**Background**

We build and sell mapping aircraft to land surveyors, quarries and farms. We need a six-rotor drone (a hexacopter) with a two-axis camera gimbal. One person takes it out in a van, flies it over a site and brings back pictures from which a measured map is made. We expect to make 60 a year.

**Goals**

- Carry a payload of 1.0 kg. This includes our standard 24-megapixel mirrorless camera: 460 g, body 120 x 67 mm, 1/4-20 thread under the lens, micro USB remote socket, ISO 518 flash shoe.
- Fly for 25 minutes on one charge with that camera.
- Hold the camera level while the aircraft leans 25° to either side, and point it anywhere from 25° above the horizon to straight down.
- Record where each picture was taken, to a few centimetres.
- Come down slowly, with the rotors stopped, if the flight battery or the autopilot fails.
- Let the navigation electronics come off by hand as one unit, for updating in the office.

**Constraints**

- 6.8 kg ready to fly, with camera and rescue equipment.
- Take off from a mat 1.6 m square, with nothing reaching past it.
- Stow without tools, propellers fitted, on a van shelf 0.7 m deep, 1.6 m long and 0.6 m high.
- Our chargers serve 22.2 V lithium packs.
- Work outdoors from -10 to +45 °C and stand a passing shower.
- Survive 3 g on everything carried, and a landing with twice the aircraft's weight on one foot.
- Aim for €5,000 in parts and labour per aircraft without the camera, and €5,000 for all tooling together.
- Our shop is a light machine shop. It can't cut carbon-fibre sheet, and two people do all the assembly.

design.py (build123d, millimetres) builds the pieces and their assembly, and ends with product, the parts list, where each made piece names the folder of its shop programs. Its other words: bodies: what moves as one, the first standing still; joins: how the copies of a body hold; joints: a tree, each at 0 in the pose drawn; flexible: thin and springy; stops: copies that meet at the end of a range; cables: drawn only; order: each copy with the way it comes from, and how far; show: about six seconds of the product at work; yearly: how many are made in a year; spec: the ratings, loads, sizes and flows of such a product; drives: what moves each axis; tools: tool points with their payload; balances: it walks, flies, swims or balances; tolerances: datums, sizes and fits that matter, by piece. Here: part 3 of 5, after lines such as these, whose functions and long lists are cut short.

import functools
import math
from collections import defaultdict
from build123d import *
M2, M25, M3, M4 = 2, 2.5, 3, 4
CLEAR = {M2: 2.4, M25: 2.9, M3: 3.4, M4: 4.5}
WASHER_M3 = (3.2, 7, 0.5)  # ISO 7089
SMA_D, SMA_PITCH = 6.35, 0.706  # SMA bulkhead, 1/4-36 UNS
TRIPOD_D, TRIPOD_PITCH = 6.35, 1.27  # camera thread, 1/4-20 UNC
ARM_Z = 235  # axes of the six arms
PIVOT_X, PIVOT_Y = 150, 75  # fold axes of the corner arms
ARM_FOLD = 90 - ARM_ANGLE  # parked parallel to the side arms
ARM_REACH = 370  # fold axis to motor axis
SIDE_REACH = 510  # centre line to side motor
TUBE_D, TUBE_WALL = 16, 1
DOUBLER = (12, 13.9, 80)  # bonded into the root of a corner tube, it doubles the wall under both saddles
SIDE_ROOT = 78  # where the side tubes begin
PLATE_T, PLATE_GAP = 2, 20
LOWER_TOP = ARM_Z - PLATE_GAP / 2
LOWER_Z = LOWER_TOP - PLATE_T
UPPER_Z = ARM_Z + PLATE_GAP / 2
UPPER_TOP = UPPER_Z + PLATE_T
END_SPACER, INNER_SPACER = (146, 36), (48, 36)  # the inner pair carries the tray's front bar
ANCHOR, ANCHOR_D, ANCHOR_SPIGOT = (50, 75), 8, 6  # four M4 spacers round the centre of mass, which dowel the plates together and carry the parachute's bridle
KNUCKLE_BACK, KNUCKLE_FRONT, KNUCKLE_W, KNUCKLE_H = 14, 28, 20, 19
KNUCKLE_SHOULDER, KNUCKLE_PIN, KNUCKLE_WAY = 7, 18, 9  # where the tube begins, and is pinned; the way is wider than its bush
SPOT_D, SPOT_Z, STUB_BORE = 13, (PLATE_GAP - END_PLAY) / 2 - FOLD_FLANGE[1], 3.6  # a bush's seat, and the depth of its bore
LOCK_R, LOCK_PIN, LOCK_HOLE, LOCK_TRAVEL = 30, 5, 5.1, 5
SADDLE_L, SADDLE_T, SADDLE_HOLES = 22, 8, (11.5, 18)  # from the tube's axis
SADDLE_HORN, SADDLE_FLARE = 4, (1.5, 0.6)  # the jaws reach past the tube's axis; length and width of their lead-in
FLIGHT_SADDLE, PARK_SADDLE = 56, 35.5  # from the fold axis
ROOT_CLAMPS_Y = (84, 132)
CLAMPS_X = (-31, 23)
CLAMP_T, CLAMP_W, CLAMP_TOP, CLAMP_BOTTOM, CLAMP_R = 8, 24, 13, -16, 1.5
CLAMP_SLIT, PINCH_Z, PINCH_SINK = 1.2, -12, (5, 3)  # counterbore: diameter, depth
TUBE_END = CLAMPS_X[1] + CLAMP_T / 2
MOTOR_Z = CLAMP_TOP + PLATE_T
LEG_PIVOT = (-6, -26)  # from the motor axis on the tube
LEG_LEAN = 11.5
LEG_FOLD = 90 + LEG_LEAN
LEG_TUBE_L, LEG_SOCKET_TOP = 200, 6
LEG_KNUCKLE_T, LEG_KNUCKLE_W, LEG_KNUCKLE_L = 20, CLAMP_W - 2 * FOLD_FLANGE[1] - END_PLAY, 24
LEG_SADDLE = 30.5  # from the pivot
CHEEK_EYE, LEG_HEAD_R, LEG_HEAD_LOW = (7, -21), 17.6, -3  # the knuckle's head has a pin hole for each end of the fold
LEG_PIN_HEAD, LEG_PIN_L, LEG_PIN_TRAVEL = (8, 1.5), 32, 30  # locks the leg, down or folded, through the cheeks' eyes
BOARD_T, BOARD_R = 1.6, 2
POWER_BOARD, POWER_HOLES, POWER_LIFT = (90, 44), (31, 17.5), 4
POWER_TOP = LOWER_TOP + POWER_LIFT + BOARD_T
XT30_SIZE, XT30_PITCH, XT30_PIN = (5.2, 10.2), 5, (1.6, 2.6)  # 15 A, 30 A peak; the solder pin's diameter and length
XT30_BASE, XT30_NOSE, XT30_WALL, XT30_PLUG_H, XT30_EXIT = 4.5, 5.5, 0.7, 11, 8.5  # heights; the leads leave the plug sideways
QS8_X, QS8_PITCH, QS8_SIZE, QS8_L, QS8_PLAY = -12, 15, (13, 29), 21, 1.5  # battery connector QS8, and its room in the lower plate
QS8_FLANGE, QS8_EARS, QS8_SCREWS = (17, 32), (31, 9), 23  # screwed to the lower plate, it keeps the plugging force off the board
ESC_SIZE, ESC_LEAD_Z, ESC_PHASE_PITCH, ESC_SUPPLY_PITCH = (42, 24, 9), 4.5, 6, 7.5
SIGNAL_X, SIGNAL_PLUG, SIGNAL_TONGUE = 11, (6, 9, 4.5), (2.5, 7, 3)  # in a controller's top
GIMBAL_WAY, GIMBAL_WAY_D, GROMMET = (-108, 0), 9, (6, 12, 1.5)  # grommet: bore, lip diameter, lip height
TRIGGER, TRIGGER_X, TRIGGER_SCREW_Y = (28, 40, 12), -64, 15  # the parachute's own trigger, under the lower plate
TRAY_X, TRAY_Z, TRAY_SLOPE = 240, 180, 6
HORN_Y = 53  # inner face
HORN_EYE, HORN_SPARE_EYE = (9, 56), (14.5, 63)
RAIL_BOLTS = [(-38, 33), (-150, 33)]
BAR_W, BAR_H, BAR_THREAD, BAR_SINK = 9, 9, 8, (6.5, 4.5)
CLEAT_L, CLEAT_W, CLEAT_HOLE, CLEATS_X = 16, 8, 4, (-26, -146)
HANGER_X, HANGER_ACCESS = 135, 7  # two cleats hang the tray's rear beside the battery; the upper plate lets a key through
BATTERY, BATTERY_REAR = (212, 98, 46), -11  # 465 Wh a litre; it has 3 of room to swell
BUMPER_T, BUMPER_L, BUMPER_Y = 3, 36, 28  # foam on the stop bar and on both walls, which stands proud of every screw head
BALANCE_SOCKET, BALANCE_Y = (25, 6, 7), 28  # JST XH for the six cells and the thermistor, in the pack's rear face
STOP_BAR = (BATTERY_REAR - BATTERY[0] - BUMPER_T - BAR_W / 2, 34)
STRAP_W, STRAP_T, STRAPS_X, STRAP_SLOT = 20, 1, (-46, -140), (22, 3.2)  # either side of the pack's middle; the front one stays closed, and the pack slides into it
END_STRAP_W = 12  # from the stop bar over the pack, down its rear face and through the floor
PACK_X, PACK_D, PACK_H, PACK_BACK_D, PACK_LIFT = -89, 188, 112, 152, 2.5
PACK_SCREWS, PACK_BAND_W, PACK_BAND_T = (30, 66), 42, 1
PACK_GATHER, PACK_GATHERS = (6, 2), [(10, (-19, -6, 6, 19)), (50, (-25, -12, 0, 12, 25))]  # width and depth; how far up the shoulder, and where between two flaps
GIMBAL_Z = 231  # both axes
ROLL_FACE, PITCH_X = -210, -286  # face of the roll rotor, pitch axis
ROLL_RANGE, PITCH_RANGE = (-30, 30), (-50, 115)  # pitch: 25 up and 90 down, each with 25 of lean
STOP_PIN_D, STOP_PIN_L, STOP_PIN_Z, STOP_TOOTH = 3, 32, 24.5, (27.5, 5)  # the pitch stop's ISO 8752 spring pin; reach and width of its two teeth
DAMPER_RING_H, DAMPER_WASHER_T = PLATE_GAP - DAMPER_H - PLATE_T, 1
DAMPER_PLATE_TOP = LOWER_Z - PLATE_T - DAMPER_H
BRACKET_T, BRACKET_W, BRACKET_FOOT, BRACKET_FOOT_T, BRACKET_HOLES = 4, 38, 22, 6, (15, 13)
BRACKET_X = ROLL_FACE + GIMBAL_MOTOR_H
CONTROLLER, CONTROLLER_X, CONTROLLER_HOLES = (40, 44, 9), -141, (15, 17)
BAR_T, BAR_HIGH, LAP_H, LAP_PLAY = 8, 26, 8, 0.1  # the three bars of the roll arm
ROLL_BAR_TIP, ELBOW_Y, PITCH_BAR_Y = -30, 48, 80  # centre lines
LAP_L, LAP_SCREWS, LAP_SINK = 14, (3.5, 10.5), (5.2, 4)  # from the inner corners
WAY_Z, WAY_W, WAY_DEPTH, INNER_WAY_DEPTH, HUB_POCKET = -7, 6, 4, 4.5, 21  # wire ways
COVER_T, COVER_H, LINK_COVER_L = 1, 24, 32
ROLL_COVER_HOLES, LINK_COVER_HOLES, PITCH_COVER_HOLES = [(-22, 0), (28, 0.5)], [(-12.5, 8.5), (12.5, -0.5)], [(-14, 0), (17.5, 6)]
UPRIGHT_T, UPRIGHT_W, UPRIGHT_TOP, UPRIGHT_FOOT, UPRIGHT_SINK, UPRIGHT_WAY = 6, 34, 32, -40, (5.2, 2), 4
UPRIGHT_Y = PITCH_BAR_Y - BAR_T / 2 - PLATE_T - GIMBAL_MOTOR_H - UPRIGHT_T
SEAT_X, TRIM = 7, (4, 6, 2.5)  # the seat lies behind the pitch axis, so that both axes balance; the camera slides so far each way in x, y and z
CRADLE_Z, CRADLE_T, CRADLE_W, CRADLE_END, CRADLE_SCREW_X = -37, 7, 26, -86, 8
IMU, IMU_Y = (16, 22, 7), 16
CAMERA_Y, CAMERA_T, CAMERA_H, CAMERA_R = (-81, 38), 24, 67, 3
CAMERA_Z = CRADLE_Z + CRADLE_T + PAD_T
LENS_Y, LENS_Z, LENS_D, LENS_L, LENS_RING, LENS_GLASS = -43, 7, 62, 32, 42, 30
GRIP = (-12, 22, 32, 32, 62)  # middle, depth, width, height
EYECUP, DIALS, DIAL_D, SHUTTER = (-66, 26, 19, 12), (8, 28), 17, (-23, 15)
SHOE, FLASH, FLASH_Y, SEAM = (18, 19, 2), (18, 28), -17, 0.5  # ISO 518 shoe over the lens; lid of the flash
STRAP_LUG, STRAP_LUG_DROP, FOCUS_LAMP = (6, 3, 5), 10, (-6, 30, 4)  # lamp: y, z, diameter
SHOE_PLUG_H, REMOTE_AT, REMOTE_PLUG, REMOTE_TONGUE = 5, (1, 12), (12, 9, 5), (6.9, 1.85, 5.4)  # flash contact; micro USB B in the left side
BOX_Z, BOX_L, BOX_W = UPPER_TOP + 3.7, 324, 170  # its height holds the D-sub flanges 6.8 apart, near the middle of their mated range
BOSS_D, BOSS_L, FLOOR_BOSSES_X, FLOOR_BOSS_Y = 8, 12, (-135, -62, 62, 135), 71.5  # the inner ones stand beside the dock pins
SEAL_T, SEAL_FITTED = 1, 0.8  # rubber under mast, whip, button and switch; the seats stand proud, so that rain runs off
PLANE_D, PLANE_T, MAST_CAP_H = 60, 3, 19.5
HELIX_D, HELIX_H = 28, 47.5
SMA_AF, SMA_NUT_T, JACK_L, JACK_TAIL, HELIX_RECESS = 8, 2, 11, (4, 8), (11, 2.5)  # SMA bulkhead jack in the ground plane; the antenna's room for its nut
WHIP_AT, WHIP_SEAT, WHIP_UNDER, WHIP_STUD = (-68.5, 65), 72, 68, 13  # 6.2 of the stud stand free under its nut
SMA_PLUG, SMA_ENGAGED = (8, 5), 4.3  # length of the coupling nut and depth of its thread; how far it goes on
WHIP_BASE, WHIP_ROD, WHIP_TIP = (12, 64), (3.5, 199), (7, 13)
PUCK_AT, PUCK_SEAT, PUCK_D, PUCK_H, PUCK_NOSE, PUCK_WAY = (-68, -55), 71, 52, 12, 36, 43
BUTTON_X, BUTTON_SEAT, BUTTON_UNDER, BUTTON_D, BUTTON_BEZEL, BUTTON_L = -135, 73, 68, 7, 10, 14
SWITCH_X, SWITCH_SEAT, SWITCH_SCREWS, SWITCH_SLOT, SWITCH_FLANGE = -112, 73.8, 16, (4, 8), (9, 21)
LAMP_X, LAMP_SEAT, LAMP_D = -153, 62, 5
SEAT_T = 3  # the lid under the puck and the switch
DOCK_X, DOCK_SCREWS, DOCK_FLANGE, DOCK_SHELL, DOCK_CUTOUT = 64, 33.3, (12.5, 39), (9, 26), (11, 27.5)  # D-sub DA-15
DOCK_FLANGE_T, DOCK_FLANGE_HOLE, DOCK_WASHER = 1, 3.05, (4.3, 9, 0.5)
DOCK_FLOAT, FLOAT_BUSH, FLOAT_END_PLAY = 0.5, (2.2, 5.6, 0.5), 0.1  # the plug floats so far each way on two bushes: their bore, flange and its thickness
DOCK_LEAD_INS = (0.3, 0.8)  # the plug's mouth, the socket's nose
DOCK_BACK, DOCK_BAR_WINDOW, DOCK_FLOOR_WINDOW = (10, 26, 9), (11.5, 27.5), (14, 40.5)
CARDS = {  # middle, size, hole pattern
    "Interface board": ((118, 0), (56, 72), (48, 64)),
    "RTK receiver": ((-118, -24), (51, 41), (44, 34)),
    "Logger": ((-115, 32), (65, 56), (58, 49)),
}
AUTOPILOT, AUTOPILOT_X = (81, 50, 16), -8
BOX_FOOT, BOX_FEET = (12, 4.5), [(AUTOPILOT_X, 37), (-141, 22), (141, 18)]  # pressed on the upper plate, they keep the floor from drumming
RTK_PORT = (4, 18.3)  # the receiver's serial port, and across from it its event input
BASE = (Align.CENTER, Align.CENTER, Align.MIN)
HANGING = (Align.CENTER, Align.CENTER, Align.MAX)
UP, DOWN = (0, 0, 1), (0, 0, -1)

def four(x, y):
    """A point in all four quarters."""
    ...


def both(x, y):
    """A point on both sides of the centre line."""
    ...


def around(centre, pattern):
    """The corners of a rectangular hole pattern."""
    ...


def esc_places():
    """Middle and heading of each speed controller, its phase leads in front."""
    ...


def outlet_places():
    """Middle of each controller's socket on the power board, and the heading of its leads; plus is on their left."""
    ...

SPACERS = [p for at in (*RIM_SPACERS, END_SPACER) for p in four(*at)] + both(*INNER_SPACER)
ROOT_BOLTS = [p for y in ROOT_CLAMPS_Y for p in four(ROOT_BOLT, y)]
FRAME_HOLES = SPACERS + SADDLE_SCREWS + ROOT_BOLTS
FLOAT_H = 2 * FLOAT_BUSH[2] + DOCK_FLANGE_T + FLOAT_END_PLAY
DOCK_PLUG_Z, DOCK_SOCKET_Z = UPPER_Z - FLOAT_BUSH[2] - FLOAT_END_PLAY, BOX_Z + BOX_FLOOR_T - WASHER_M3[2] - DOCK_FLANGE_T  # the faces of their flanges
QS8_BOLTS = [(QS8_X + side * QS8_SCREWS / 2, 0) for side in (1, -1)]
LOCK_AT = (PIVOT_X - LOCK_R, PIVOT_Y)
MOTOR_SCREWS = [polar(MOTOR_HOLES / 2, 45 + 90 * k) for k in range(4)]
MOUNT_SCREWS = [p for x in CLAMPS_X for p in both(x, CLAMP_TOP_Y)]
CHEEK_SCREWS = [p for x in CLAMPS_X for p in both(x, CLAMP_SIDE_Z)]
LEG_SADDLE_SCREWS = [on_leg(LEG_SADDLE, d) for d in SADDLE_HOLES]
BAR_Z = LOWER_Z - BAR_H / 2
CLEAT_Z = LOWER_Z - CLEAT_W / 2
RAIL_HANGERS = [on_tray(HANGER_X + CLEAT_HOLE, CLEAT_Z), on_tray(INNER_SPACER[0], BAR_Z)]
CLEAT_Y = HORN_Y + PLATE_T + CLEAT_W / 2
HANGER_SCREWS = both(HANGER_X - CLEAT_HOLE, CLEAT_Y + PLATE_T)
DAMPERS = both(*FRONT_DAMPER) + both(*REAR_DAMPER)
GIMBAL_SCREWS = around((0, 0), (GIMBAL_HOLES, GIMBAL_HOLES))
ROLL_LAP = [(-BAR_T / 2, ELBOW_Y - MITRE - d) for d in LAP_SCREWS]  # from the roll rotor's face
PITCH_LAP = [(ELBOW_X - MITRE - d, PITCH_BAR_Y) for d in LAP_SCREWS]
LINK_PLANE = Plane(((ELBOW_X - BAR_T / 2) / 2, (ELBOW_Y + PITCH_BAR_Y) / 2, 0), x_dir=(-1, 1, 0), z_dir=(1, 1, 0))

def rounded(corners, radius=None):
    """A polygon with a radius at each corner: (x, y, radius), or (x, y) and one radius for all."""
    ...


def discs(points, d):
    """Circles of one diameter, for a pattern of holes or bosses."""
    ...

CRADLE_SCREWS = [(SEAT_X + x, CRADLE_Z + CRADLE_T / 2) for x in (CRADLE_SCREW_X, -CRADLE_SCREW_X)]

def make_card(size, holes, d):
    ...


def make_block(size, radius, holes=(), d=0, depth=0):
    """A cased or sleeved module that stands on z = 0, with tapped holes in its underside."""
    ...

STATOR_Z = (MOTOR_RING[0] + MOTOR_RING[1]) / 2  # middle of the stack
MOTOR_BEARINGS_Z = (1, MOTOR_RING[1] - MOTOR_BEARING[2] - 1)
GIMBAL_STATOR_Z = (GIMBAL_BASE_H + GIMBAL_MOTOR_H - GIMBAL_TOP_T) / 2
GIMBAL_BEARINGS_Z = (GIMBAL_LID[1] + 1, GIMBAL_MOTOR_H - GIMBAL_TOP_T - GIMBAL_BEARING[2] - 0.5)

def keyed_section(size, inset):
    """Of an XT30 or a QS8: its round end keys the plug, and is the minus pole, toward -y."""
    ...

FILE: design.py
def make_outlet_socket():
    """XT30, standing on the board."""
    with BuildPart() as socket:
        extrude(keyed_section(XT30_SIZE, 0), XT30_BASE)
        extrude(keyed_section(XT30_SIZE, XT30_WALL - 0.02), XT30_BASE + XT30_NOSE)
        extrude(discs(both(0, XT30_PITCH / 2), XT30_PIN[0]), -XT30_PIN[1])
    return socket.part


def make_outlet_plug():
    with BuildPart() as plug:
        extrude(keyed_section(XT30_SIZE, 0), XT30_PLUG_H)
        extrude(keyed_section(XT30_SIZE, XT30_WALL), XT30_NOSE, mode=Mode.SUBTRACT)
    return plug.part


def make_battery_socket():
    """QS8, hanging from z = 0; its flange has two M3 inserts."""
    with BuildPart() as socket:
        with BuildSketch():
            RectangleRounded(*QS8_FLANGE, 4)
            SlotOverall(*QS8_EARS)
            add(discs([(x - QS8_X, y) for x, y in QS8_BOLTS], M3), mode=Mode.SUBTRACT)
        extrude(amount=-POWER_LIFT)
        extrude(keyed_section(QS8_SIZE, 0), -QS8_L)
        extrude(Plane.XY.offset(-QS8_L) * keyed_section(QS8_SIZE, 1), QS8_L / 2, mode=Mode.SUBTRACT)
    return socket.part


def make_battery_plug():
    with BuildPart() as plug:
        extrude(keyed_section(QS8_SIZE, 0), -QS8_L)
        extrude(keyed_section(QS8_SIZE, 0.98), QS8_L / 2)
    return plug.part


def make_battery():
    with BuildPart() as battery:
        add(make_block(BATTERY, 4))
        with BuildSketch(Plane.YZ.offset(BATTERY[0] / 2)):
            with Locations((BALANCE_Y, BATTERY[2] / 2)):
                Rectangle(*BALANCE_SOCKET[:2])
        extrude(amount=-BALANCE_SOCKET[2], mode=Mode.SUBTRACT)
    return battery.part

def make_end_strap():
    """In the tray's coordinates: looped round the stop bar, and folded back under the floor's rear edge."""
    (bar_x, bar_z), half, front, top = STOP_BAR, (BAR_W + STRAP_T) / 2, BATTERY_REAR - BATTERY[0], BATTERY[2] + 1.5 * STRAP_T
    rear, under = BATTERY_REAR + STRAP_T / 2, -PLATE_T - STRAP_T / 2
    run = [(bar_x + half, bar_z + BAR_H / 2), (bar_x + half, bar_z - half), (bar_x - half, bar_z - half), (bar_x - half, bar_z + half), (front, top), (rear, top),
           (rear, under), (STRAP_T / 2, under), (STRAP_T / 2, STRAP_T / 2), (rear + STRAP_T, STRAP_W / 2), (rear + STRAP_T, BATTERY[2] - STRAP_T)]
    with BuildPart() as strap:
        with BuildSketch(Plane.XZ):
            for a, b in zip(run, run[1:]):
                with Locations(Location(((a[0] + b[0]) / 2, (a[1] + b[1]) / 2), math.degrees(math.atan2(b[1] - a[1], b[0] - a[0])))):
                    SlotCenterToCenter(math.dist(a, b), STRAP_T)
        extrude(amount=END_STRAP_W / 2, both=True)
    return strap.part


def cushion(grow):
    """The packed canopy, hanging from its stiff back at z = 0."""
    back, shoulder = PACK_BACK_D / 2, (PACK_D - PACK_BACK_D) / 2
    with BuildPart(mode=Mode.PRIVATE) as pack:
        with BuildSketch(Plane.XZ):
            with BuildLine():
                Line((0, grow), (back, grow))
                CenterArc((back, -shoulder), shoulder + grow, 0, 90)
                EllipticalCenterArc((0, -shoulder), PACK_D / 2 + grow, PACK_H - shoulder + grow, start_angle=-90, arc_size=90)
                Line((0, -PACK_H - grow), (0, grow))
            make_face()
        revolve(axis=Axis.Z)
    return pack.part


def make_parachute():
    with BuildPart() as pack:
        add(cushion(0))
        (width, depth), shoulder = PACK_GATHER, (PACK_D - PACK_BACK_D) / 2
        for rise, turns in PACK_GATHERS:
            with PolarLocations(0, 4), Locations(*[Rot(0, 0, turn) * Pos(PACK_BACK_D / 2, 0, -shoulder) * Rot(0, -rise, 0) for turn in turns]):
                with Locations((shoulder - depth + width / 2, 0)):
                    Cylinder(width / 2, 3 * shoulder, mode=Mode.SUBTRACT)
        extrude(discs(four(*PACK_SCREWS), BOSS_D), PACK_LIFT)
        extrude(Plane.XY.offset(PACK_LIFT) * discs(four(*PACK_SCREWS), M3), -BAR_THREAD, mode=Mode.SUBTRACT)
    return pack.part


def make_parachute_bands():
    """Two crossed elastic flaps, which the release lets go."""
    with BuildPart() as bands:
        with Locations((0, 0, -PACK_LIFT)):
            for turn in (45, -45):
                Box(2 * PACK_D, PACK_BAND_W, 2 * PACK_H, rotation=(0, 0, turn), align=HANGING)
        add(cushion(PACK_BAND_T), mode=Mode.INTERSECT)
        add(cushion(0), mode=Mode.SUBTRACT)
    return bands.part


# ================================================================ bought: camera, from the middle of its seat at the height of the pitch axis
LENS_PLANE = Plane((-CAMERA_T / 2, LENS_Y, LENS_Z), z_dir=(-1, 0, 0))
REMOTE_PLANE = Plane((REMOTE_AT[0], CAMERA_Y[0], CAMERA_Z + REMOTE_AT[1]), x_dir=(1, 0, 0), z_dir=(0, -1, 0))


def make_camera():
    left, right = CAMERA_Y
    top = CAMERA_Z + CAMERA_H
    with BuildPart() as camera:
        with BuildSketch(Plane.XY.offset(CAMERA_Z)):
            add(rounded([(CAMERA_T / 2, left, CAMERA_R), (CAMERA_T / 2, right, 2 * CAMERA_R), (-CAMERA_T / 2, right, CAMERA_R), (-CAMERA_T / 2, left, CAMERA_R)]))
        extrude(amount=CAMERA_H)
        fillet(camera.edges().group_by(Axis.Z)[-1], CAMERA_R / 2)
        with BuildPart() as grip:
            with BuildSketch(Plane.XY.offset(CAMERA_Z)):
                with Locations(GRIP[:2]):
                    RectangleRounded(GRIP[2], GRIP[3] - 0.4, GRIP[3] / 2 - 3)
            extrude(amount=GRIP[4])
            fillet(grip.edges().group_by(Axis.Z)[-1], CAMERA_R)
        with BuildSketch(Plane.YZ.offset(CAMERA_T / 2 - CAMERA_R)):  # eyecup
            with Locations((EYECUP[0], top + 2 - EYECUP[2] / 2)):
                RectangleRounded(*EYECUP[1:3], CAMERA_R)
        extrude(amount=EYECUP[3] + CAMERA_R)
        with BuildSketch(Plane.YZ.offset(CAMERA_T / 2 + EYECUP[3])):
            with Locations((EYECUP[0], top + 2 - EYECUP[2] / 2)):
                RectangleRounded(EYECUP[1] - 8, EYECUP[2] - 7, 2)
        extrude(amount=-5, mode=Mode.SUBTRACT)
        with BuildSketch(Plane.YZ.offset(CAMERA_T / 2)):  # screen
            with Locations((left + 45, CAMERA_Z + 24)):
                RectangleRounded(80, 42, 2)
        extrude(amount=1.5)
        extrude(Plane.XY.offset(top - 2) * discs([(2, y) for y in DIALS], DIAL_D), 4)
        extrude(Plane.XY.offset(CAMERA_Z + GRIP[4] - 2) * discs([SHUTTER], 10), 5)
        with Locations((0, LENS_Y, top)):
            Box(*SHOE, align=HANGING, mode=Mode.SUBTRACT)
        with BuildSketch(Plane.XY.offset(top)):  # seam round the flash
            with Locations((0, FLASH_Y)):
                RectangleRounded(*FLASH, 1.5)
                RectangleRounded(FLASH[0] - 2 * SEAM, FLASH[1] - 2 * SEAM, 1, mode=Mode.SUBTRACT)
        extrude(amount=-2 * SEAM, mode=Mode.SUBTRACT)
        with BuildSketch(Plane.YZ.offset(-CAMERA_T / 2)):
            add(discs([FOCUS_LAMP[:2]], FOCUS_LAMP[2]))
        extrude(amount=2 * SEAM, mode=Mode.SUBTRACT)
        with Locations(*[(0, y, top - STRAP_LUG_DROP) for y in CAMERA_Y]):
            Box(STRAP_LUG[0], 2 * STRAP_LUG[1], STRAP_LUG[2])
        with Locations(*[(0, y + side * STRAP_LUG[1] / 2, top - STRAP_LUG_DROP) for y, side in zip(CAMERA_Y, (-1, 1))]):
            Cylinder(STRAP_LUG[1] / 4, STRAP_LUG[2], mode=Mode.SUBTRACT)
        with Locations(REMOTE_PLANE):
            Box(*REMOTE_TONGUE, align=HANGING, mode=Mode.SUBTRACT)
        with Locations(Plane((0, LENS_Y, CAMERA_Z), z_dir=(0, 0, -1))):
            Hole(TRIPOD_D / 2, 5.5)
    return camera.part


def make_low_plug(body, tongue):
    """A low plug on z = 0 whose lead leaves sideways; its sprung tongue is drawn a little larger than the socket."""
    with BuildPart() as plug:
        add(make_block(body, 2))
        Box(tongue[0] + 0.04, tongue[1] + 0.04, tongue[2], align=HANGING)
    return plug.part


def make_lens():
    r = LENS_D / 2
    with BuildPart() as lens:
        with BuildSketch(Plane.XZ):
            Polygon((0, 0), (r - 1, 0), (r - 1, 4), (r, 5), (r, 0.5 * LENS_L), (r - 0.6, 0.5 * LENS_L), (r - 0.6, 0.55 * LENS_L), (r, 0.55 * LENS_L),
                    (r, LENS_L - 2), (r - 2, LENS_L), (LENS_RING / 2 + 2, LENS_L), (LENS_RING / 2, LENS_L - 1), (LENS_RING / 2, LENS_L - 4), (0, LENS_L - 4), align=None)
        revolve(axis=Axis.Z)
    return lens.part


def make_lens_glass():
    with BuildPart() as glass:
        with BuildSketch(Plane.XZ):
            with BuildLine():
                Polyline((0, 3), (0, 0), (LENS_GLASS / 2, 0), (LENS_GLASS / 2, 0.6))
                TangentArc((0, 3), (LENS_GLASS / 2, 0.6), tangent=(1, 0))
            make_face()
        revolve(axis=Axis.Z)
    return glass.part


# ================================================================ bought: box fittings
def make_box_foot():
    """At its free height."""
    d, height = BOX_FOOT
    with BuildPart() as foot:
        Cone(d / 2, d / 2 - 1, height, align=BASE)
        fillet(foot.edges().group_by(Axis.Z)[-1], 1)
    return foot.part


def make_coax_plug():
    """SMA plug with its mouth on z = 0, toward +z."""
    with BuildPart() as plug:
        with BuildSketch():
            RegularPolygon(SMA_AF / 2, 6, major_radius=False)
        extrude(amount=-SMA_PLUG[0])
        Cylinder(JACK_TAIL[0] / 2, SMA_PLUG[0] + JACK_TAIL[1], align=HANGING)
        Hole(SMA_D / 2, SMA_PLUG[1])
    return plug.part


def make_helix_antenna():
    """Its foot has a bore for the SMA jack and a recess for the jack's nut."""
    with BuildPart() as antenna:
        Cylinder(HELIX_D / 2, HELIX_H, align=BASE)
        fillet(antenna.edges().group_by(Axis.Z)[-1], 1.5)
        with Locations(Plane.XY.reverse()):
            CounterBoreHole(SMA_D / 2, HELIX_RECESS[0] / 2, HELIX_RECESS[1], JACK_L - PLANE_T + 1)
    return antenna.part


def make_antenna_jack():
    """SMA bulkhead jack with its shoulder on z = 0; the MMCX plug on its pigtail, 3.5 across, passes the mast and the lid."""
    with BuildPart() as jack:
        with BuildSketch():
            RegularPolygon(SMA_AF / 2, 6, major_radius=False)
        extrude(amount=-SMA_NUT_T)
        Cylinder(SMA_D / 2, JACK_L, align=BASE)
        Cylinder(JACK_TAIL[0] / 2, JACK_TAIL[1], align=HANGING)
    return jack.part


def make_whip():
    (base, knee), (rod, top), (tip, tip_l) = WHIP_BASE, WHIP_ROD, WHIP_TIP
    with BuildPart() as whip:
        with BuildSketch(Plane.XZ):
            add(rounded([(0, -WHIP_STUD, 0), (SMA_D / 2, -WHIP_STUD, 0), (SMA_D / 2, 0, 0), (base / 2, 0, 0), (base / 2, knee - 12, 10), (base / 2 - 2, knee, 0),
                         (rod / 2, knee + 3, 0), (rod / 2, top - tip_l, 0), (tip / 2, top - tip_l + 2, 0), (tip / 2, top, tip / 2 - 1), (0, top, 0)]))
        revolve(axis=Axis.Z)
    return whip.part


def make_puck():
    with BuildPart() as puck:
        Cylinder(PUCK_D / 2, PUCK_H, align=BASE)
        fillet(puck.edges().group_by(Axis.Z)[-1], 2)
        with Locations(Plane((4 - PUCK_D / 2, 0, PUCK_H * 0.6), z_dir=(-1, 0, 0))):
            Cone(4.2, 2.8, PUCK_NOSE + 4 - PUCK_D / 2, align=BASE)
    return puck.part


def make_arming_button():
    with BuildPart() as button:
        Cylinder(BUTTON_BEZEL / 2, 2.5, align=BASE)
        Cylinder(BUTTON_D / 2 - 1, 6, align=BASE)
        fillet(button.edges().group_by(Axis.Z)[-1], 1)
        Cylinder(BUTTON_D / 2, BUTTON_L, align=HANGING)
    return button.part


def make_power_switch():
    """z = 0 on its flange, which lies under the lid."""
    with BuildPart() as switch:
        Box(*SWITCH_FLANGE, 2, align=HANGING)
        Box(SWITCH_SLOT[0] + 3, SWITCH_SCREWS - 5, 9, align=HANGING)
        with Locations((0, 1.5, 0)):
            Box(3, 3, SEAL_FITTED + SEAT_T + 2.5, align=BASE)
        with Locations(*both(0, SWITCH_SCREWS / 2)):
            Hole(M2 / 2, 2)
    return switch.part


def make_switch_seal():
    with BuildPart() as seal:
        with BuildSketch():
            Rectangle(*SWITCH_FLANGE)
            Rectangle(*SWITCH_SLOT, mode=Mode.SUBTRACT)
            add(discs(both(0, SWITCH_SCREWS / 2), CLEAR[M2]), mode=Mode.SUBTRACT)
        extrude(amount=SEAL_T)
    return seal.part


def make_lamp():
    with BuildPart() as lamp:
        Cylinder(LAMP_D / 2, 8.6, align=BASE)
        fillet(lamp.edges().group_by(Axis.Z)[-1], LAMP_D / 2 - 0.1)
        Cylinder(LAMP_D / 2 + 0.4, 1, align=BASE)
        Box(0.5, 3, 4, align=HANGING)
    return lamp.part


def make_dock_connector(plug):
    """D-sub; z = 0 on the flange, the shell toward +z, the potted back toward -z."""
    width, length = DOCK_SHELL
    shell = lambda inset: rounded([(inset - width / 2, inset - length / 2), (width / 2 - inset, 1.5 + inset - length / 2),
                                   (width / 2 - inset, length / 2 - inset - 1.5), (inset - width / 2, length / 2 - inset)], 2.5 - inset)
    with BuildPart() as connector:
        with BuildSketch():
            RectangleRounded(*DOCK_FLANGE, 1)
        extrude(amount=-DOCK_FLANGE_T)
        Box(*DOCK_BACK, align=HANGING)
        extrude(shell(0 if plug else 0.6), 6)
        if plug:
            extrude(shell(0.5), 6, mode=Mode.SUBTRACT)
        front = connector.faces().sort_by(Axis.Z)[-1]
        chamfer((front.inner_wires()[0] if plug else front).edges(), DOCK_LEAD_INS[not plug])
        with Locations(*both(0, DOCK_SCREWS / 2)):
            Hole(DOCK_FLANGE_HOLE / 2 + DOCK_FLOAT * plug)
    return connector.part


def make_float_bush():
    """Riveted loosely through the plug's flange; it hangs from z = 0."""
    bore, flange, thickness = FLOAT_BUSH
    with BuildPart() as bush:
        Cylinder(flange / 2, FLOAT_H, align=HANGING)
        with Locations((0, 0, -thickness)):
            Cylinder(flange / 2, FLOAT_H - 2 * thickness, align=HANGING, mode=Mode.SUBTRACT)
        Cylinder(DOCK_FLANGE_HOLE / 2, FLOAT_H, align=HANGING)
        Hole(bore / 2)
    return bush.part


def make_module_card(name, chips):
    """A bought board with its shields, chips and sockets: (x, y, length, width, height)."""
    _, size, pattern = CARDS[name]
    with BuildPart() as card:
        add(make_card(size, around((0, 0), pattern), M25 + 0.2))
        for x, y, *block in chips:
            with Locations((x, y, BOARD_T)):
                Box(*block, align=BASE)
    return card.part


def make_rtk_receiver():
    return make_module_card("RTK receiver", [(-2, 0, 32, 32, 4), (21, 0, 5, 20, 5), (-22, 0, 5, 5, 5), *[(*at, 12, 4, 5) for at in both(*RTK_PORT)]])


def make_logger():
    return make_module_card("Logger", [(-4, 2, 14, 14, 1.5), (-24, 0, 14, 14, 2), (14, -10, 11, 9, 1.2), (28, 0, 6, 22, 6), (0, 24, 48, 5, 8)])


def make_autopilot():
    length, width, height = AUTOPILOT
    with BuildPart() as autopilot:
        add(make_block(AUTOPILOT, 8))
        with Locations((0, 0, height)), GridLocations(length / 4, width / 2, 3, 2):
            Box(5, 12, 8, mode=Mode.SUBTRACT)  # sockets
    return autopilot.part


# ================================================================ assembly: places, bodies, joins and order
PLACES, BODIES = defaultdict(list), defaultdict(list, frame=[])
ORDER, JOINS, JOINTS, STOPS, DRIVES, CABLES = [], [], [], [], [], []
OVER = Rot(180, 0, 0)
ALONG_X = Rot(0, 90, 0)
STANDING = Rot(90, 0, 0)  # a plate's outline in x and z, its thickness toward -y


def point(frame, *xyz):
    return [round(v, 3) for v in (frame * Pos(*xyz)).position]


def heading(frame, *xyz):
    return [round(v, 5) for v in (frame * Pos(*xyz)).position - frame.position]


def facing(side):
    """Turns a screw or washer so that its z points along side * y."""
    return Rot(-90 * side, 0, 0)


def place(piece, at, body="frame"):
    """Adds one copy and returns its name."""
    PLACES[piece].append(at)
    BODIES[body].append(f"{piece}-{len(PLACES[piece])}")
    return BODIES[body][-1]


def put(steps, names, way=UP, travel=40):
    steps.append({"put": list(names), "from": list(way), "travel": travel})
    return names


def fit(steps, piece, places, body="frame", way=None, travel=40):
    """Adds copies and their step. They come in along their own z unless a way is given."""
    return put(steps, [place(piece, at, body) for at in places], way or heading(places[0], 0, 0, 1), travel)


def group(name):
    """Starts a sub-assembly and returns its steps."""
    ORDER.append({"group": name, "steps": []})
    return ORDER[-1]["steps"]


def at_height(points, z, frame=Location(), turn=Location()):
    return [frame * Pos(x, y, z) * turn for x, y in points]


def hinge(name, on, frame, axis, **words):
    JOINTS.append({"name": name, "type": "hinge", "on": on, "moves": name, "at": point(frame, 0, 0, 0), "axis": heading(frame, *axis), **words})


def slide(name, on, frame, travel, **words):
    JOINTS.append({"name": name, "type": "slide", "on": on, "moves": name, "at": point(frame, 0, 0, 0), "axis": heading(frame, 0, 0, 1), "range": [0, travel], **words})


def route(d, corners):
    """Points and directions of a lead that runs through (body, point) corners, each rounded to a little over three diameters."""
    points = [Vector(p) for _, p in corners]
    ways = [(b - a).normalized() for a, b in zip(points, points[1:])]
    through = [(corners[0][0], points[0], ways[0])]
    for (body, _), corner, before, after in zip(corners[1:], points[1:], ways, ways[1:]):
        radius, half = 3.25 * d, math.radians(before.get_angle(after)) / 2
        if half < 0.04:
            through.append((body, corner, after))
            continue
        middle = corner + (after - before).normalized() * radius * (1 / math.cos(half) - 1)
        through += [(body, corner - before * radius * math.tan(half), before), (body, middle, (before + after).normalized()),
                    (body, corner + after * radius * math.tan(half), after)]
    return through + [(corners[-1][0], points[-1], ways[-1])]


def cable(d, colour, through):
    CABLES.append({"d": d, "finish": f"{colour} rubber", "through": [[body, [round(v, 2) for v in p], [round(v, 4) for v in way]] for body, p, way in through]})


def lead(d, colour, points, frame=Location()):
    """A lead that stays on the centre frame."""
    cable(d, colour, route(d, [("frame", point(frame, *p)) for p in points]))


def twin_lead(points, spread, frame=Location()):
    """Plus and minus side by side, each half of `spread` off the points."""
    for colour, side in (("red", 0.5), ("black", -0.5)):
        lead(SIGNAL_WIRE, colour, [tuple(Vector(p) + Vector(spread) * side) for p in points], frame)


def copies(piece, shape):
    return [at * shape for at in PLACES[piece]]


STATIONS = {"front left": (-1, -1), "left": (0, -1), "rear left": (1, -1), "rear right": (1, 1), "right": (0, 1), "front right": (-1, 1)}
SPIN = {name: (-1) ** k for k, name in enumerate(STATIONS)}  # 1: anticlockwise from above
PARKED = dict.fromkeys(STATIONS, 90) | {"rear right": 86, "front right": 94}  # where the blades rest, from their arm
ESC_FRAMES = {key: Pos(*at, LOWER_TOP) * Rot(0, 0, turn) for key, (at, turn) in esc_places().items()}
OUTLET_FRAMES = {key: Pos(*at, POWER_TOP) * Rot(0, 0, turn) for key, (at, turn) in outlet_places().items()}
TRAY = Pos(TRAY_X, 0, TRAY_Z) * Rot(0, -TRAY_SLOPE, 0)
BOX = Pos(0, 0, BOX_Z)
ROLL = Pos(ROLL_FACE, 0, GIMBAL_Z)
TILT = Pos(PITCH_X, 0, GIMBAL_Z)
SEAT = TILT * Pos(SEAT_X, 0, 0)
MAIN = []  # the steps on the airframe itself


def arm_frame(sx, sy):
    """On the fold axis of a corner arm, or the root of a side arm; x along the tube."""
    if not sx:
        return Pos(0, sy * SIDE_ROOT, ARM_Z) * Rot(0, 0, 90 * sy)
    return Pos(sx * PIVOT_X, sy * PIVOT_Y, ARM_Z) * Rot(0, 0, 90 * sy - sx * sy * ARM_FOLD)


def tip_frame(sx, sy):
    return arm_frame(sx, sy) * Pos(ARM_REACH if sx else SIDE_REACH - SIDE_ROOT, 0, 0)


def bush_fold(steps, knuckle, seats, body):
    for seat in seats:
        JOINS.append([*fit(steps, "Fold bush", [seat], body), knuckle, "press"])


def pin_tube(steps, collar, tube, frame, body):
    """Drives a spring pin through a collar and the tube's wall; the z of `frame` points out from the tube's axis."""
    pin, = fit(steps, "Spring pin", [frame * Pos(0, 0, TUBE_D / 2 - TUBE_WALL)], body, travel=10)
    JOINS.extend([[pin, collar, "press"], [pin, tube, "press"]])


def build_motor(name, tip, body):
    """A motor on its plate."""
    steps, motor, rotor = group(f"motor {name}"), tip * Pos(0, 0, MOTOR_Z), f"rotor {name}"
    fit(steps, "Motor plate", [tip * Pos(0, 0, CLAMP_TOP)], body)
    stator, bell = place("Motor stator", motor * Pos(0, 0, STATOR_Z), body), place("Motor bell", motor * Rot(0, 0, PARKED[name]), rotor)
    put(steps, [place("Motor base", motor, body), stator, bell, place("Motor flux ring", motor, rotor),
                *[place("Motor bearing", motor * Pos(0, 0, z), body) for z in MOTOR_BEARINGS_Z]])
    fit(steps, "Screw M3x6, thread lock", at_height(MOTOR_SCREWS, CLAMP_TOP, tip, OVER), body)
    hinge(rotor, body, motor, (0, 0, SPIN[name]))
    DRIVES.append({"joint": rotor, "by": [stator, bell], "rated": 0.35, "peak": 0.5, "speed": 7500 * 6, "brake": False})


def build_leg(name, tip, arm):
    """A leg, and the cheeks that carry it; returns the steps that hang it on the arm."""
    body, leg = f"leg {name}", tip * Pos(LEG_PIVOT[0], 0, LEG_PIVOT[1]) * Rot(0, -LEG_LEAN, 0)
    steps, down = group(body), heading(leg, 0, 0, -1)
    knuckle, = fit(steps, "Leg knuckle", [leg], body)
    bush_fold(steps, knuckle, [leg * Pos(0, side * LEG_KNUCKLE_W / 2, 0) * facing(side) for side in (1, -1)], body)
    tube, = fit(steps, "Leg tube", [leg * Pos(0, 0, -LEG_SOCKET_TOP) * ALONG_X], body, down)
    foot, = fit(steps, "Foot", [leg * Pos(0, 0, -LEG_SOCKET_TOP - LEG_TUBE_L)], body, down)
    JOINS.extend([[tube, knuckle, "glue"], [foot, tube, "glue"]])
    hang, half, left = [], CLAMP_W / 2, heading(tip, 0, 1, 0)
    screws = lambda points, side: [tip * Pos(x, side * (half + PLATE_T), z) * facing(side) for x, z in points]
    fit(hang, "Leg cheek", [tip * Pos(0, -half, 0) * STANDING], arm)
    fit(hang, "Screw M2.5x6, thread lock", screws(CHEEK_SCREWS, -1), arm)
    fit(hang, "Leg post", [leg * Pos(0, -half, 0) * facing(1)], arm)
    fit(hang, "Screw M3x8, thread lock", screws([LEG_PIVOT], -1), arm)
    put(hang, [f"@{body}"], left)
    saddle, = fit(hang, "Leg saddle", [leg * Pos(0, 0, -LEG_SADDLE)], arm, heading(leg, 1, 0, 0))
    fit(hang, "Screw M2.5x6, thread lock", screws(LEG_SADDLE_SCREWS, -1), arm)
    fit(hang, "Leg cheek", [tip * Pos(0, half + PLATE_T, 0) * STANDING], arm, left)
    fit(hang, "Screw M2.5x6, thread lock", screws(CHEEK_SCREWS + LEG_SADDLE_SCREWS, 1), arm)
    fit(hang, "Screw M3x8, thread lock", screws([LEG_PIVOT], 1), arm)
    pin, eye = f"pin {name}", screws([CHEEK_EYE], -1)[0]
    fit(hang, "Leg pin", [eye], pin)  # the pivot's and the saddle's screws are tightened with the pin in
    slide(pin, arm, eye, LEG_PIN_TRAVEL, comes_out=True)
    hinge(body, arm, leg, (0, 1, 0), range=[0, LEG_FOLD], lifted=True, holds_by=[*BODIES[pin], knuckle], after={pin: LEG_PIN_TRAVEL})
    STOPS.append({"joint": body, "at": 0, "between": [tube, saddle]})
    return hang, knuckle


def build_arm(name, sx, sy):
    """A tube with its motor; a corner arm also has its knuckle and leg, a side arm its root clamps. Returns the tube and the knuckle."""
    root, tip, body = arm_frame(sx, sy), tip_frame(sx, sy), f"arm {name}" if sx else "frame"
    build_motor(name, tip, body)
    hang, leg_knuckle = build_leg(name, tip, body) if sx else ([], None)
    steps, outward, inward = group(f"arm {name}"), heading(root, 1, 0, 0), heading(root, -1, 0, 0)
    tube, = fit(steps, "Corner tube" if sx else "Side tube", [root * Pos(KNUCKLE_SHOULDER if sx else 0, 0, 0)], body)
    knuckle = None
    if sx:
        JOINS.append([*fit(steps, "Tube doubler", [root * Pos(KNUCKLE_SHOULDER, 0, 0) * ALONG_X], body, inward, DOUBLER[2] + 10), tube, "glue"])
        hand = root * (OVER if sx * sy < 0 else Location())
        knuckle, = fit(steps, "Arm knuckle", [hand], body, inward)
        JOINS.append([tube, knuckle, "glue"])
        pin_tube(steps, knuckle, tube, hand * Pos(KNUCKLE_PIN, 0, 0) * facing(-1), body)
        bush_fold(steps, knuckle, [root * turn * Pos(0, 0, SPOT_Z) for turn in (Location(), OVER)], body)
    else:
        for seat in [root * Pos(y - SIDE_ROOT, 0, 0) for y in ROOT_CLAMPS_Y[::-1]]:
            collar, = fit(steps, "Root clamp", [seat], body, inward, 80)
            JOINS.append([collar, tube, "glue"])
            pin_tube(steps, collar, tube, seat * OVER, body)
    clamps = fit(steps, "Motor clamp", [tip * Pos(x, 0, 0) for x in CLAMPS_X], body, outward, 80)
    for clamp, x in zip(clamps, CLAMPS_X):
        JOINS.append([clamp, tube, "clamp"])
        pin_tube(steps, clamp, tube, tip * Pos(x, 0, 0), body)
    fit(steps, "Pinch screw M2.5x16, thread lock", [tip * Pos(x, CLAMP_W / 2 - PINCH_SINK[1], PINCH_Z) * facing(1) for x in CLAMPS_X], body)
    put(steps, [f"@motor {name}"])
    fit(steps, "Screw M2.5x6, thread lock", at_height(MOUNT_SCREWS, MOTOR_Z, tip), body)
    steps.extend(hang)
    for end, owner in ((root * Pos(-KNUCKLE_BACK if sx else 0, 0, 0) * ALONG_X * OVER, knuckle or tube), (tip * Pos(TUBE_END, 0, 0) * ALONG_X, tube)):
        JOINS.append([*fit(steps, "Tube bush", [end], body), owner, "press"])
    if sx:
        STOPS.append({"joint": f"leg {name}", "at": LEG_FOLD, "between": [leg_knuckle, clamps[0]]})
    return tube, knuckle


def plug_in(piece, at, socket, body="frame"):
    """A plug, which its sprung contacts hold and a hand pulls."""
    JOINS.append([*fit(MAIN, piece, [at], body, travel=10), socket, "press"])


def fit_stubs(steps, seats):
    """The stubs are tightened on the bare plate, each held by its slot."""
    fit(steps, "Arm post", seats)
    outside = [seat * OVER * Pos(0, 0, PLATE_T) for seat in seats]
    fit(steps, "Washer M3", outside)
    fit(steps, "Screw M3x5, thread lock", [at * Pos(0, 0, WASHER_M3[2]) for at in outside])


def build_lower_deck():
    plate, = fit(MAIN, "Lower plate", [Pos(0, 0, LOWER_Z)])
    fit(MAIN, "Grommet", [Pos(*GIMBAL_WAY, LOWER_Z + PLATE_T / 2)])
    fit(MAIN, "Nose plate", [Pos(0, 0, LOWER_Z - PLATE_T)], way=DOWN)
    nose, bars = both(-END_SPACER[0], END_SPACER[1]), both(*INNER_SPACER)
    fit(MAIN, "Spacer", at_height(SPACERS, LOWER_TOP))
    fit_stubs(MAIN, at_height(four(PIVOT_X, PIVOT_Y), LOWER_TOP))
    fit(MAIN, "Screw M3x8, thread lock", at_height([p for p in SPACERS if p not in nose + bars], LOWER_Z, turn=OVER))
    JOINS.extend([pad, plate, "glue"] for pad in fit(MAIN, "Roof pad", at_height(both(*END_SPACER), LOWER_Z, turn=OVER)))
    fit(MAIN, "Screw M3x12, thread lock", at_height(nose, LOWER_Z - PLATE_T, turn=OVER))
    fit(MAIN, "Tray bar", [Pos(INNER_SPACER[0], 0, BAR_Z)], way=DOWN)
    fit(MAIN, "Screw M3x12, thread lock", at_height(bars, LOWER_Z - BAR_H + BAR_SINK[1], turn=OVER))
    fit(MAIN, "Spacer", at_height(DAMPERS, LOWER_Z - PLATE_T, turn=OVER))
    fit(MAIN, "Screw M3x8, thread lock", at_height(DAMPERS[:2], LOWER_Z))
    fit(MAIN, "Screw M3x12, thread lock", at_height(DAMPERS[2:], LOWER_TOP))
    fit(MAIN, "Parachute trigger", [Pos(TRIGGER_X, 0, LOWER_Z) * OVER])
    fit(MAIN, "Screw M2.5x6, thread lock", at_height(both(TRIGGER_X, TRIGGER_SCREW_Y), LOWER_TOP))
    for name, (sx, sy) in STATIONS.items():
        if sx:
            lock = Pos(sx * LOCK_AT[0], sy * LOCK_AT[1], LOWER_Z) * OVER
            put(MAIN, [place("Arm lock body", lock), place("Arm lock pin", lock, f"lock {name}")], DOWN)
            fit(MAIN, "Plunger nut, thread lock", [lock * OVER * Pos(0, 0, PLATE_T)])
            slide(f"lock {name}", "frame", lock, LOCK_TRAVEL)
    steps = group("power board")
    board, = fit(steps, "Power board", [Pos(0, 0, POWER_TOP - BOARD_T)])
    socket, = fit(steps, "Battery socket", [Pos(QS8_X, 0, POWER_TOP - BOARD_T)], way=DOWN)
    outlets = fit(steps, "Outlet socket", list(OUTLET_FRAMES.values()))
    JOINS.extend([soldered, board, "solder"] for soldered in (socket, *outlets))
    JOINS.append([*fit(MAIN, "Insulator", [Pos(0, 0, LOWER_TOP)]), plate, "glue"])
    fit(MAIN, "Board spacer", at_height(four(*POWER_HOLES), LOWER_TOP))
    put(MAIN, ["@power board"])
    fit(MAIN, "Socket screw M3x5, nylon patch", at_height(QS8_BOLTS, LOWER_Z, turn=OVER))
    fit(MAIN, "Screw M3x12, thread lock", at_height(four(*POWER_HOLES), POWER_TOP))
    fit(MAIN, "Lock nut M3", at_height(four(*POWER_HOLES), LOWER_Z, turn=OVER))
    controllers = fit(MAIN, "Speed controller", list(ESC_FRAMES.values()))
    ties = [place("Cable tie", frame * Pos(0, 0, (ESC_SIZE[2] - PLATE_T) / 2)) for frame in ESC_FRAMES.values()]
    MAIN.append({"put": ties, "in_place": "tied"})
    JOINS.extend(join for esc, tie in zip(controllers, ties) for join in ([esc, plate, "glue"], [tie, esc, "tie"]))  # adhesive tape, and a tie closed by its ratchet
    for outlet, frame in zip(outlets, OUTLET_FRAMES.values()):
        plug_in("Outlet plug", frame * Pos(0, 0, XT30_BASE), outlet)
    return socket, dict(zip(ESC_FRAMES, controllers))


def build_arms(controllers):
    for name, (sx, sy) in STATIONS.items():
        (tube, knuckle), root, hand = build_arm(name, sx, sy), arm_frame(sx, sy), sx * sy
        put(MAIN, [f"@arm {name}"])
        for k in (-1, 0, 1):
            plug_in("Phase plug", ESC_FRAMES[sx, sy] * Pos(ESC_SIZE[0] / 2, k * ESC_PHASE_PITCH, ESC_LEAD_Z) * ALONG_X, controllers[sx, sy])
        if not sx:
            fit(MAIN, "Screw M3x8, thread lock", at_height([(x, y) for x, y in ROOT_BOLTS if y * sy > 0], LOWER_Z, turn=OVER))
            continue
        for angle, along, side in ((0, FLIGHT_SADDLE, -hand), (ARM_FOLD, PARK_SADDLE, hand)):
            swung = root * Rot(0, 0, hand * angle)
            seat = swung * Location(Plane((along, 0, 0), x_dir=(0, side, 0), z_dir=(1, 0, 0)))
            saddle_name = f"saddle {name} {'parked' if angle else 'open'}"
            steps = group(saddle_name)
            saddle, = fit(steps, "Arm saddle", [seat])
            liner, = fit(steps, "Saddle liner", [seat], way=heading(seat, -1, 0, 0))
            JOINS.append([liner, saddle, "glue"])
            put(MAIN, [f"@{saddle_name}"], heading(seat, 1, 0, 0), TUBE_D / 2 + SADDLE_HORN + 1)  # pressed against the tube while the lock's pin is home
            fit(MAIN, "Screw M3x8, thread lock", at_height([(along, side * d) for d in SADDLE_HOLES], LOWER_Z - ARM_Z, swung, OVER))
            STOPS.append({"joint": f"arm {name}", "at": angle, "between": [tube, liner]})
        feathered = {f"rotor {name}": 90, f"rotor {name.split()[1]}": 90}
        hinge(f"arm {name}", "frame", root, (0, 0, hand), range=[0, ARM_FOLD], lifted=True, holds_by=[*BODIES[f"lock {name}"], knuckle],
              after={f"lock {name}": LOCK_TRAVEL, **feathered})


def build_upper_deck(controllers):
    steps = group("upper deck")
    fit(steps, "Upper plate", [Pos(0, 0, UPPER_Z)])
    ears = both(DOCK_X, DOCK_SCREWS / 2)
    put(steps, [place("Dock plug", Pos(DOCK_X, 0, DOCK_PLUG_Z)), *[place("Float bush", at) for at in at_height(ears, UPPER_Z)]], DOWN)
    fit(steps, "Dock screw M2x8", at_height(ears, UPPER_TOP))
    fit(steps, "Lock nut M2", at_height(ears, UPPER_Z - FLOAT_H, turn=OVER))
    fit_stubs(steps, at_height(four(PIVOT_X, PIVOT_Y), UPPER_Z, turn=OVER))
    fit(steps, "Anchor spacer", at_height(four(*ANCHOR), UPPER_Z, turn=OVER))
    fit(steps, "Screw M4x10, nylon patch", at_height(four(*ANCHOR), UPPER_TOP))
    put(MAIN, ["@upper deck"])
    fit(MAIN, "Screw M3x8, thread lock", at_height(FRAME_HOLES, UPPER_TOP))
    for key, frame in ESC_FRAMES.items():  # the dock plug's tails come down with the deck, and are plugged through its windows
        plug_in("Signal plug", frame * Pos(SIGNAL_X, 0, ESC_SIZE[2]), controllers[key])

def build_tray():
    outside = HORN_Y + 2 * PLATE_T
    for sy, side in ((1, "right"), (-1, "left")):
        steps, out = group(f"tray side {side}"), (0, sy, 0)
        wall = lambda y: TRAY * Pos(0, sy * y + PLATE_T / 2, 0) * STANDING
        across = lambda points, y, way: [TRAY * Pos(x, sy * y, h) * facing(way * sy) for x, h in points]
        horn, = fit(steps, "Tray horn", [wall(HORN_Y + PLATE_T / 2)])
        fit(steps, "Tray rail", [wall(outside - PLATE_T / 2)], way=out)
        fit(steps, "Rail bolt M3x10", across(RAIL_BOLTS, HORN_Y, -1))
        fit(steps, "Lock nut M3", across(RAIL_BOLTS, outside, 1))
        fit(steps, "Tray cleat", [TRAY * Pos(x, sy * CLEAT_Y, CLEAT_W / 2) * Rot(0, 0, 90 - 90 * sy) for x in CLEATS_X], way=out)
        fit(steps, "Screw M3x8, thread lock", across([HORN_EYE, *[(x - sy * CLEAT_HOLE, CLEAT_W / 2) for x in CLEATS_X]], HORN_Y, -1))
        fit(steps, "Lock nut M3", across([HORN_EYE], HORN_Y + PLATE_T, 1))
        fit(steps, "Tray cleat", [Pos(HANGER_X, sy * HANGER_SCREWS[0][1], CLEAT_Z) * Rot(0, 0, 180)], way=out)
        fit(steps, "Screw M3x8, thread lock", across(RAIL_HANGERS[:1], outside - PLATE_T, -1))
        liner = TRAY * Pos(0, sy * (HORN_Y - BUMPER_T / 2) + BUMPER_T / 2, 0) * STANDING
        JOINS.append([*fit(steps, "Bay liner", [liner], way=(0, -sy, 0)), horn, "glue"])
    steps, up, down = group("tray"), heading(TRAY, 0, 0, 1), heading(TRAY, 0, 0, -1)
    floor, = fit(steps, "Tray floor", [TRAY])
    put(steps, ["@tray side right"], up)
    put(steps, ["@tray side left"], up)
    fit(steps, "Screw M3x8, thread lock", at_height([(x + sy * CLEAT_HOLE, sy * CLEAT_Y) for x in CLEATS_X for sy in (1, -1)], -PLATE_T, TRAY, OVER))
    stop = TRAY * Pos(STOP_BAR[0], 0, STOP_BAR[1])
    bar, = fit(steps, "Tray bar", [stop])
    JOINS.extend([bumper, bar, "glue"] for bumper in fit(steps, "Battery bumper", at_height(both(BAR_W / 2, BUMPER_Y), 0, stop, ALONG_X)))
    for sy in (1, -1):
        fit(steps, "Screw M3x8, thread lock", [TRAY * Pos(STOP_BAR[0], sy * outside, STOP_BAR[1]) * facing(sy)])
    pack = TRAY * Pos(PACK_X, 0, -PLATE_T - PACK_LIFT)
    put(steps, [place("Parachute", pack), place("Parachute flaps", pack)], down)
    fit(steps, "Screw M3x8, thread lock", at_height(four(*PACK_SCREWS), PLATE_T + PACK_LIFT, pack))
    put(MAIN, ["@tray"], DOWN)
    fit(MAIN, "Screw M3x8, thread lock", at_height(HANGER_SCREWS, LOWER_TOP))
    for sy in (1, -1):
        fit(MAIN, "Screw M3x8, thread lock", [Pos(INNER_SPACER[0], sy * outside, BAR_Z) * facing(sy)], travel=12)
    fit(MAIN, "Eye bolt, thread lock", at_height(four(*ANCHOR), LOWER_Z, turn=OVER))
    return floor, bar


def gimbal_motor(steps, name, frame, on):
    """Adds a gimbal motor with its base on `frame`, and its joint's drive."""
    stator, bell = place("Gimbal stator", frame * Pos(0, 0, GIMBAL_STATOR_Z), on), place("Gimbal bell", frame, name)
    put(steps, [place("Gimbal motor base", frame, on), stator, bell, *[place("Gimbal bearing", frame * Pos(0, 0, z), on) for z in GIMBAL_BEARINGS_Z]], heading(frame, 0, 0, 1))
    DRIVES.append({"joint": name, "by": [stator, bell], "rated": 0.1, "peak": 0.14, "speed": 100, "brake": False})


def line_eye(steps, owner, at, body, sleeve="Eye sleeve"):
    JOINS.append([*fit(steps, sleeve, [at], body), owner, "press"])


def build_gimbal():
    roll, pitch, forward = "gimbal roll", "gimbal pitch", Rot(0, -90, 0)
    screw, outer, link = "Screw M2.5x8, thread lock", PITCH_BAR_Y + BAR_T / 2, ROLL * Location(LINK_PLANE)
    steps = group("cradle")
    base, = fit(steps, "Cradle base", [SEAT * Pos(0, 0, CRADLE_Z)], pitch)
    pad, = fit(steps, "Camera pad", [SEAT * Pos(0, 0, CRADLE_Z + CRADLE_T)], pitch)
    sensor, = fit(steps, "Gimbal sensor", [SEAT * Pos(0, IMU_Y, CRADLE_Z) * OVER], pitch)
    JOINS.extend([[pad, base, "glue"], [sensor, base, "glue"]])  # the sensor sits on adhesive tape
    upright, = fit(steps, "Cradle upright", [TILT * Pos(0, UPRIGHT_Y, 0)], pitch, (0, 1, 0))
    JOINS.append([*fit(steps, "Stop pin", [TILT * Pos(0, UPRIGHT_Y, STOP_PIN_Z) * facing(1)], pitch), upright, "press"])
    fit(steps, "Screw M3x12, thread lock", [TILT * Pos(x, UPRIGHT_Y + UPRIGHT_T, z) * facing(1) for x, z in CRADLE_SCREWS], pitch)

    steps = group("pitch drive")
    bar, = fit(steps, "Pitch bar", [TILT * Pos(0, PITCH_BAR_Y, 0)], roll)
    fit(steps, "Pitch stop", [TILT * Pos(0, PITCH_BAR_Y - BAR_T / 2, 0) * STANDING], roll)
    line_eye(steps, bar, TILT * Pos(0, outer - WAY_DEPTH, 0) * facing(-1), roll, "Long eye sleeve")
    gimbal_motor(steps, pitch, TILT * Pos(0, PITCH_BAR_Y - BAR_T / 2 - PLATE_T, 0) * facing(-1), roll)
    fit(steps, "Screw M2.5x10, thread lock", [TILT * Pos(x, outer - WAY_DEPTH, z) * facing(1) for x, z in GIMBAL_SCREWS], roll)
    put(steps, ["@cradle"], (0, -1, 0))
    fit(steps, screw, [TILT * Pos(x, UPRIGHT_Y + UPRIGHT_SINK[1], z) * facing(-1) for x, z in GIMBAL_SCREWS], pitch)
    cover = TILT * Pos(0, outer + COVER_T, 0) * STANDING
    fit(steps, "Pitch cover", [cover], roll, (0, 1, 0))
    fit(steps, "Cover screw M2x4, thread lock", at_height(PITCH_COVER_HOLES, 0, cover, OVER), roll)

    steps, bracket = group("gimbal"), Pos(BRACKET_X, 0, GIMBAL_Z)
    underside = DAMPER_PLATE_TOP - PLATE_T
    fit(steps, "Damper plate", [Pos(0, 0, underside)])
    line_eye(steps, *fit(steps, "Roll bracket", [bracket]), bracket * ALONG_X, "frame")
    fit(steps, "Screw M3x8, thread lock", at_height(both(BRACKET_X + BRACKET_HOLES[0], BRACKET_HOLES[1]), underside, turn=OVER))
    gimbal_motor(steps, roll, bracket * forward, "frame")
    fit(steps, screw, [bracket * Pos(BRACKET_T, y, z) * ALONG_X for y, z in GIMBAL_SCREWS])
    fit(steps, "Gimbal controller", [Pos(CONTROLLER_X, 0, DAMPER_PLATE_TOP)])
    fit(steps, "Screw M2.5x6, thread lock", at_height(four(*CONTROLLER_HOLES), underside, Pos(CONTROLLER_X, 0, 0), OVER))
    line_eye(steps, *fit(steps, "Roll bar", [ROLL], roll, (-1, 0, 0)), ROLL * forward, roll)
    fit(steps, screw, [ROLL * Pos(WAY_DEPTH - BAR_T, y, z) * forward for y, z in GIMBAL_SCREWS], roll)
    cover = ROLL * Location(Plane.YZ.offset(-BAR_T - COVER_T))
    fit(steps, "Roll cover", [cover], roll, (-1, 0, 0))
    fit(steps, "Cover screw M2x4, thread lock", at_height(ROLL_COVER_HOLES, 0, cover, OVER), roll)
    fit(steps, "Corner link", [ROLL], roll)
    fit(steps, screw, at_height(ROLL_LAP, BAR_HIGH / 2 - LAP_SINK[1], ROLL), roll)
    for side, turn in ((1, Location()), (-1, OVER)):
        fit(steps, "Link cover", [link * Pos(0, 0, side * (BAR_T + COVER_T) / 2 - COVER_T / 2)], roll, heading(link, 0, 0, side), 10)
        fit(steps, "Cover screw M2x4, thread lock", at_height(LINK_COVER_HOLES, side * (BAR_T / 2 + COVER_T), link, turn), roll, travel=10)
    put(steps, ["@pitch drive"], (-1, 0, 0))
    fit(steps, screw, at_height(PITCH_LAP, BAR_HIGH / 2 - LAP_SINK[1], ROLL), roll)
    fit(steps, "Damper", at_height(DAMPERS, DAMPER_PLATE_TOP))

    put(MAIN, ["@gimbal"], DOWN, 70)
    fit(MAIN, "Damper ring", at_height(DAMPERS, underside, turn=OVER))
    fit(MAIN, "Damper washer", at_height(DAMPERS, underside - DAMPER_RING_H, turn=OVER))
    fit(MAIN, "Screw M3x8, thread lock", at_height(DAMPERS, underside - DAMPER_RING_H - DAMPER_WASHER_T, turn=OVER))
    lens = SEAT * Location(LENS_PLANE)
    front = lens * Pos(0, 0, LENS_L - 4)
    camera, *_ = put(MAIN, [place("Camera", SEAT, pitch), place("Lens", lens, pitch), place("Lens ring", front, pitch), place("Lens glass", front, pitch)], UP, 80)
    fit(MAIN, "Tripod screw", [SEAT * Pos(0, LENS_Y, CRADLE_Z) * OVER], pitch)
    for plug, socket in (("Shutter plug", Location(REMOTE_PLANE)), ("Shoe plug", Pos(0, LENS_Y, CAMERA_Z + CAMERA_H))):
        plug_in(plug, SEAT * socket, camera, pitch)  # the shoe's rails are left out
    hinge(roll, "frame", ROLL, (1, 0, 0), range=ROLL_RANGE)
    hinge(pitch, roll, TILT, (0, -1, 0), range=PITCH_RANGE)
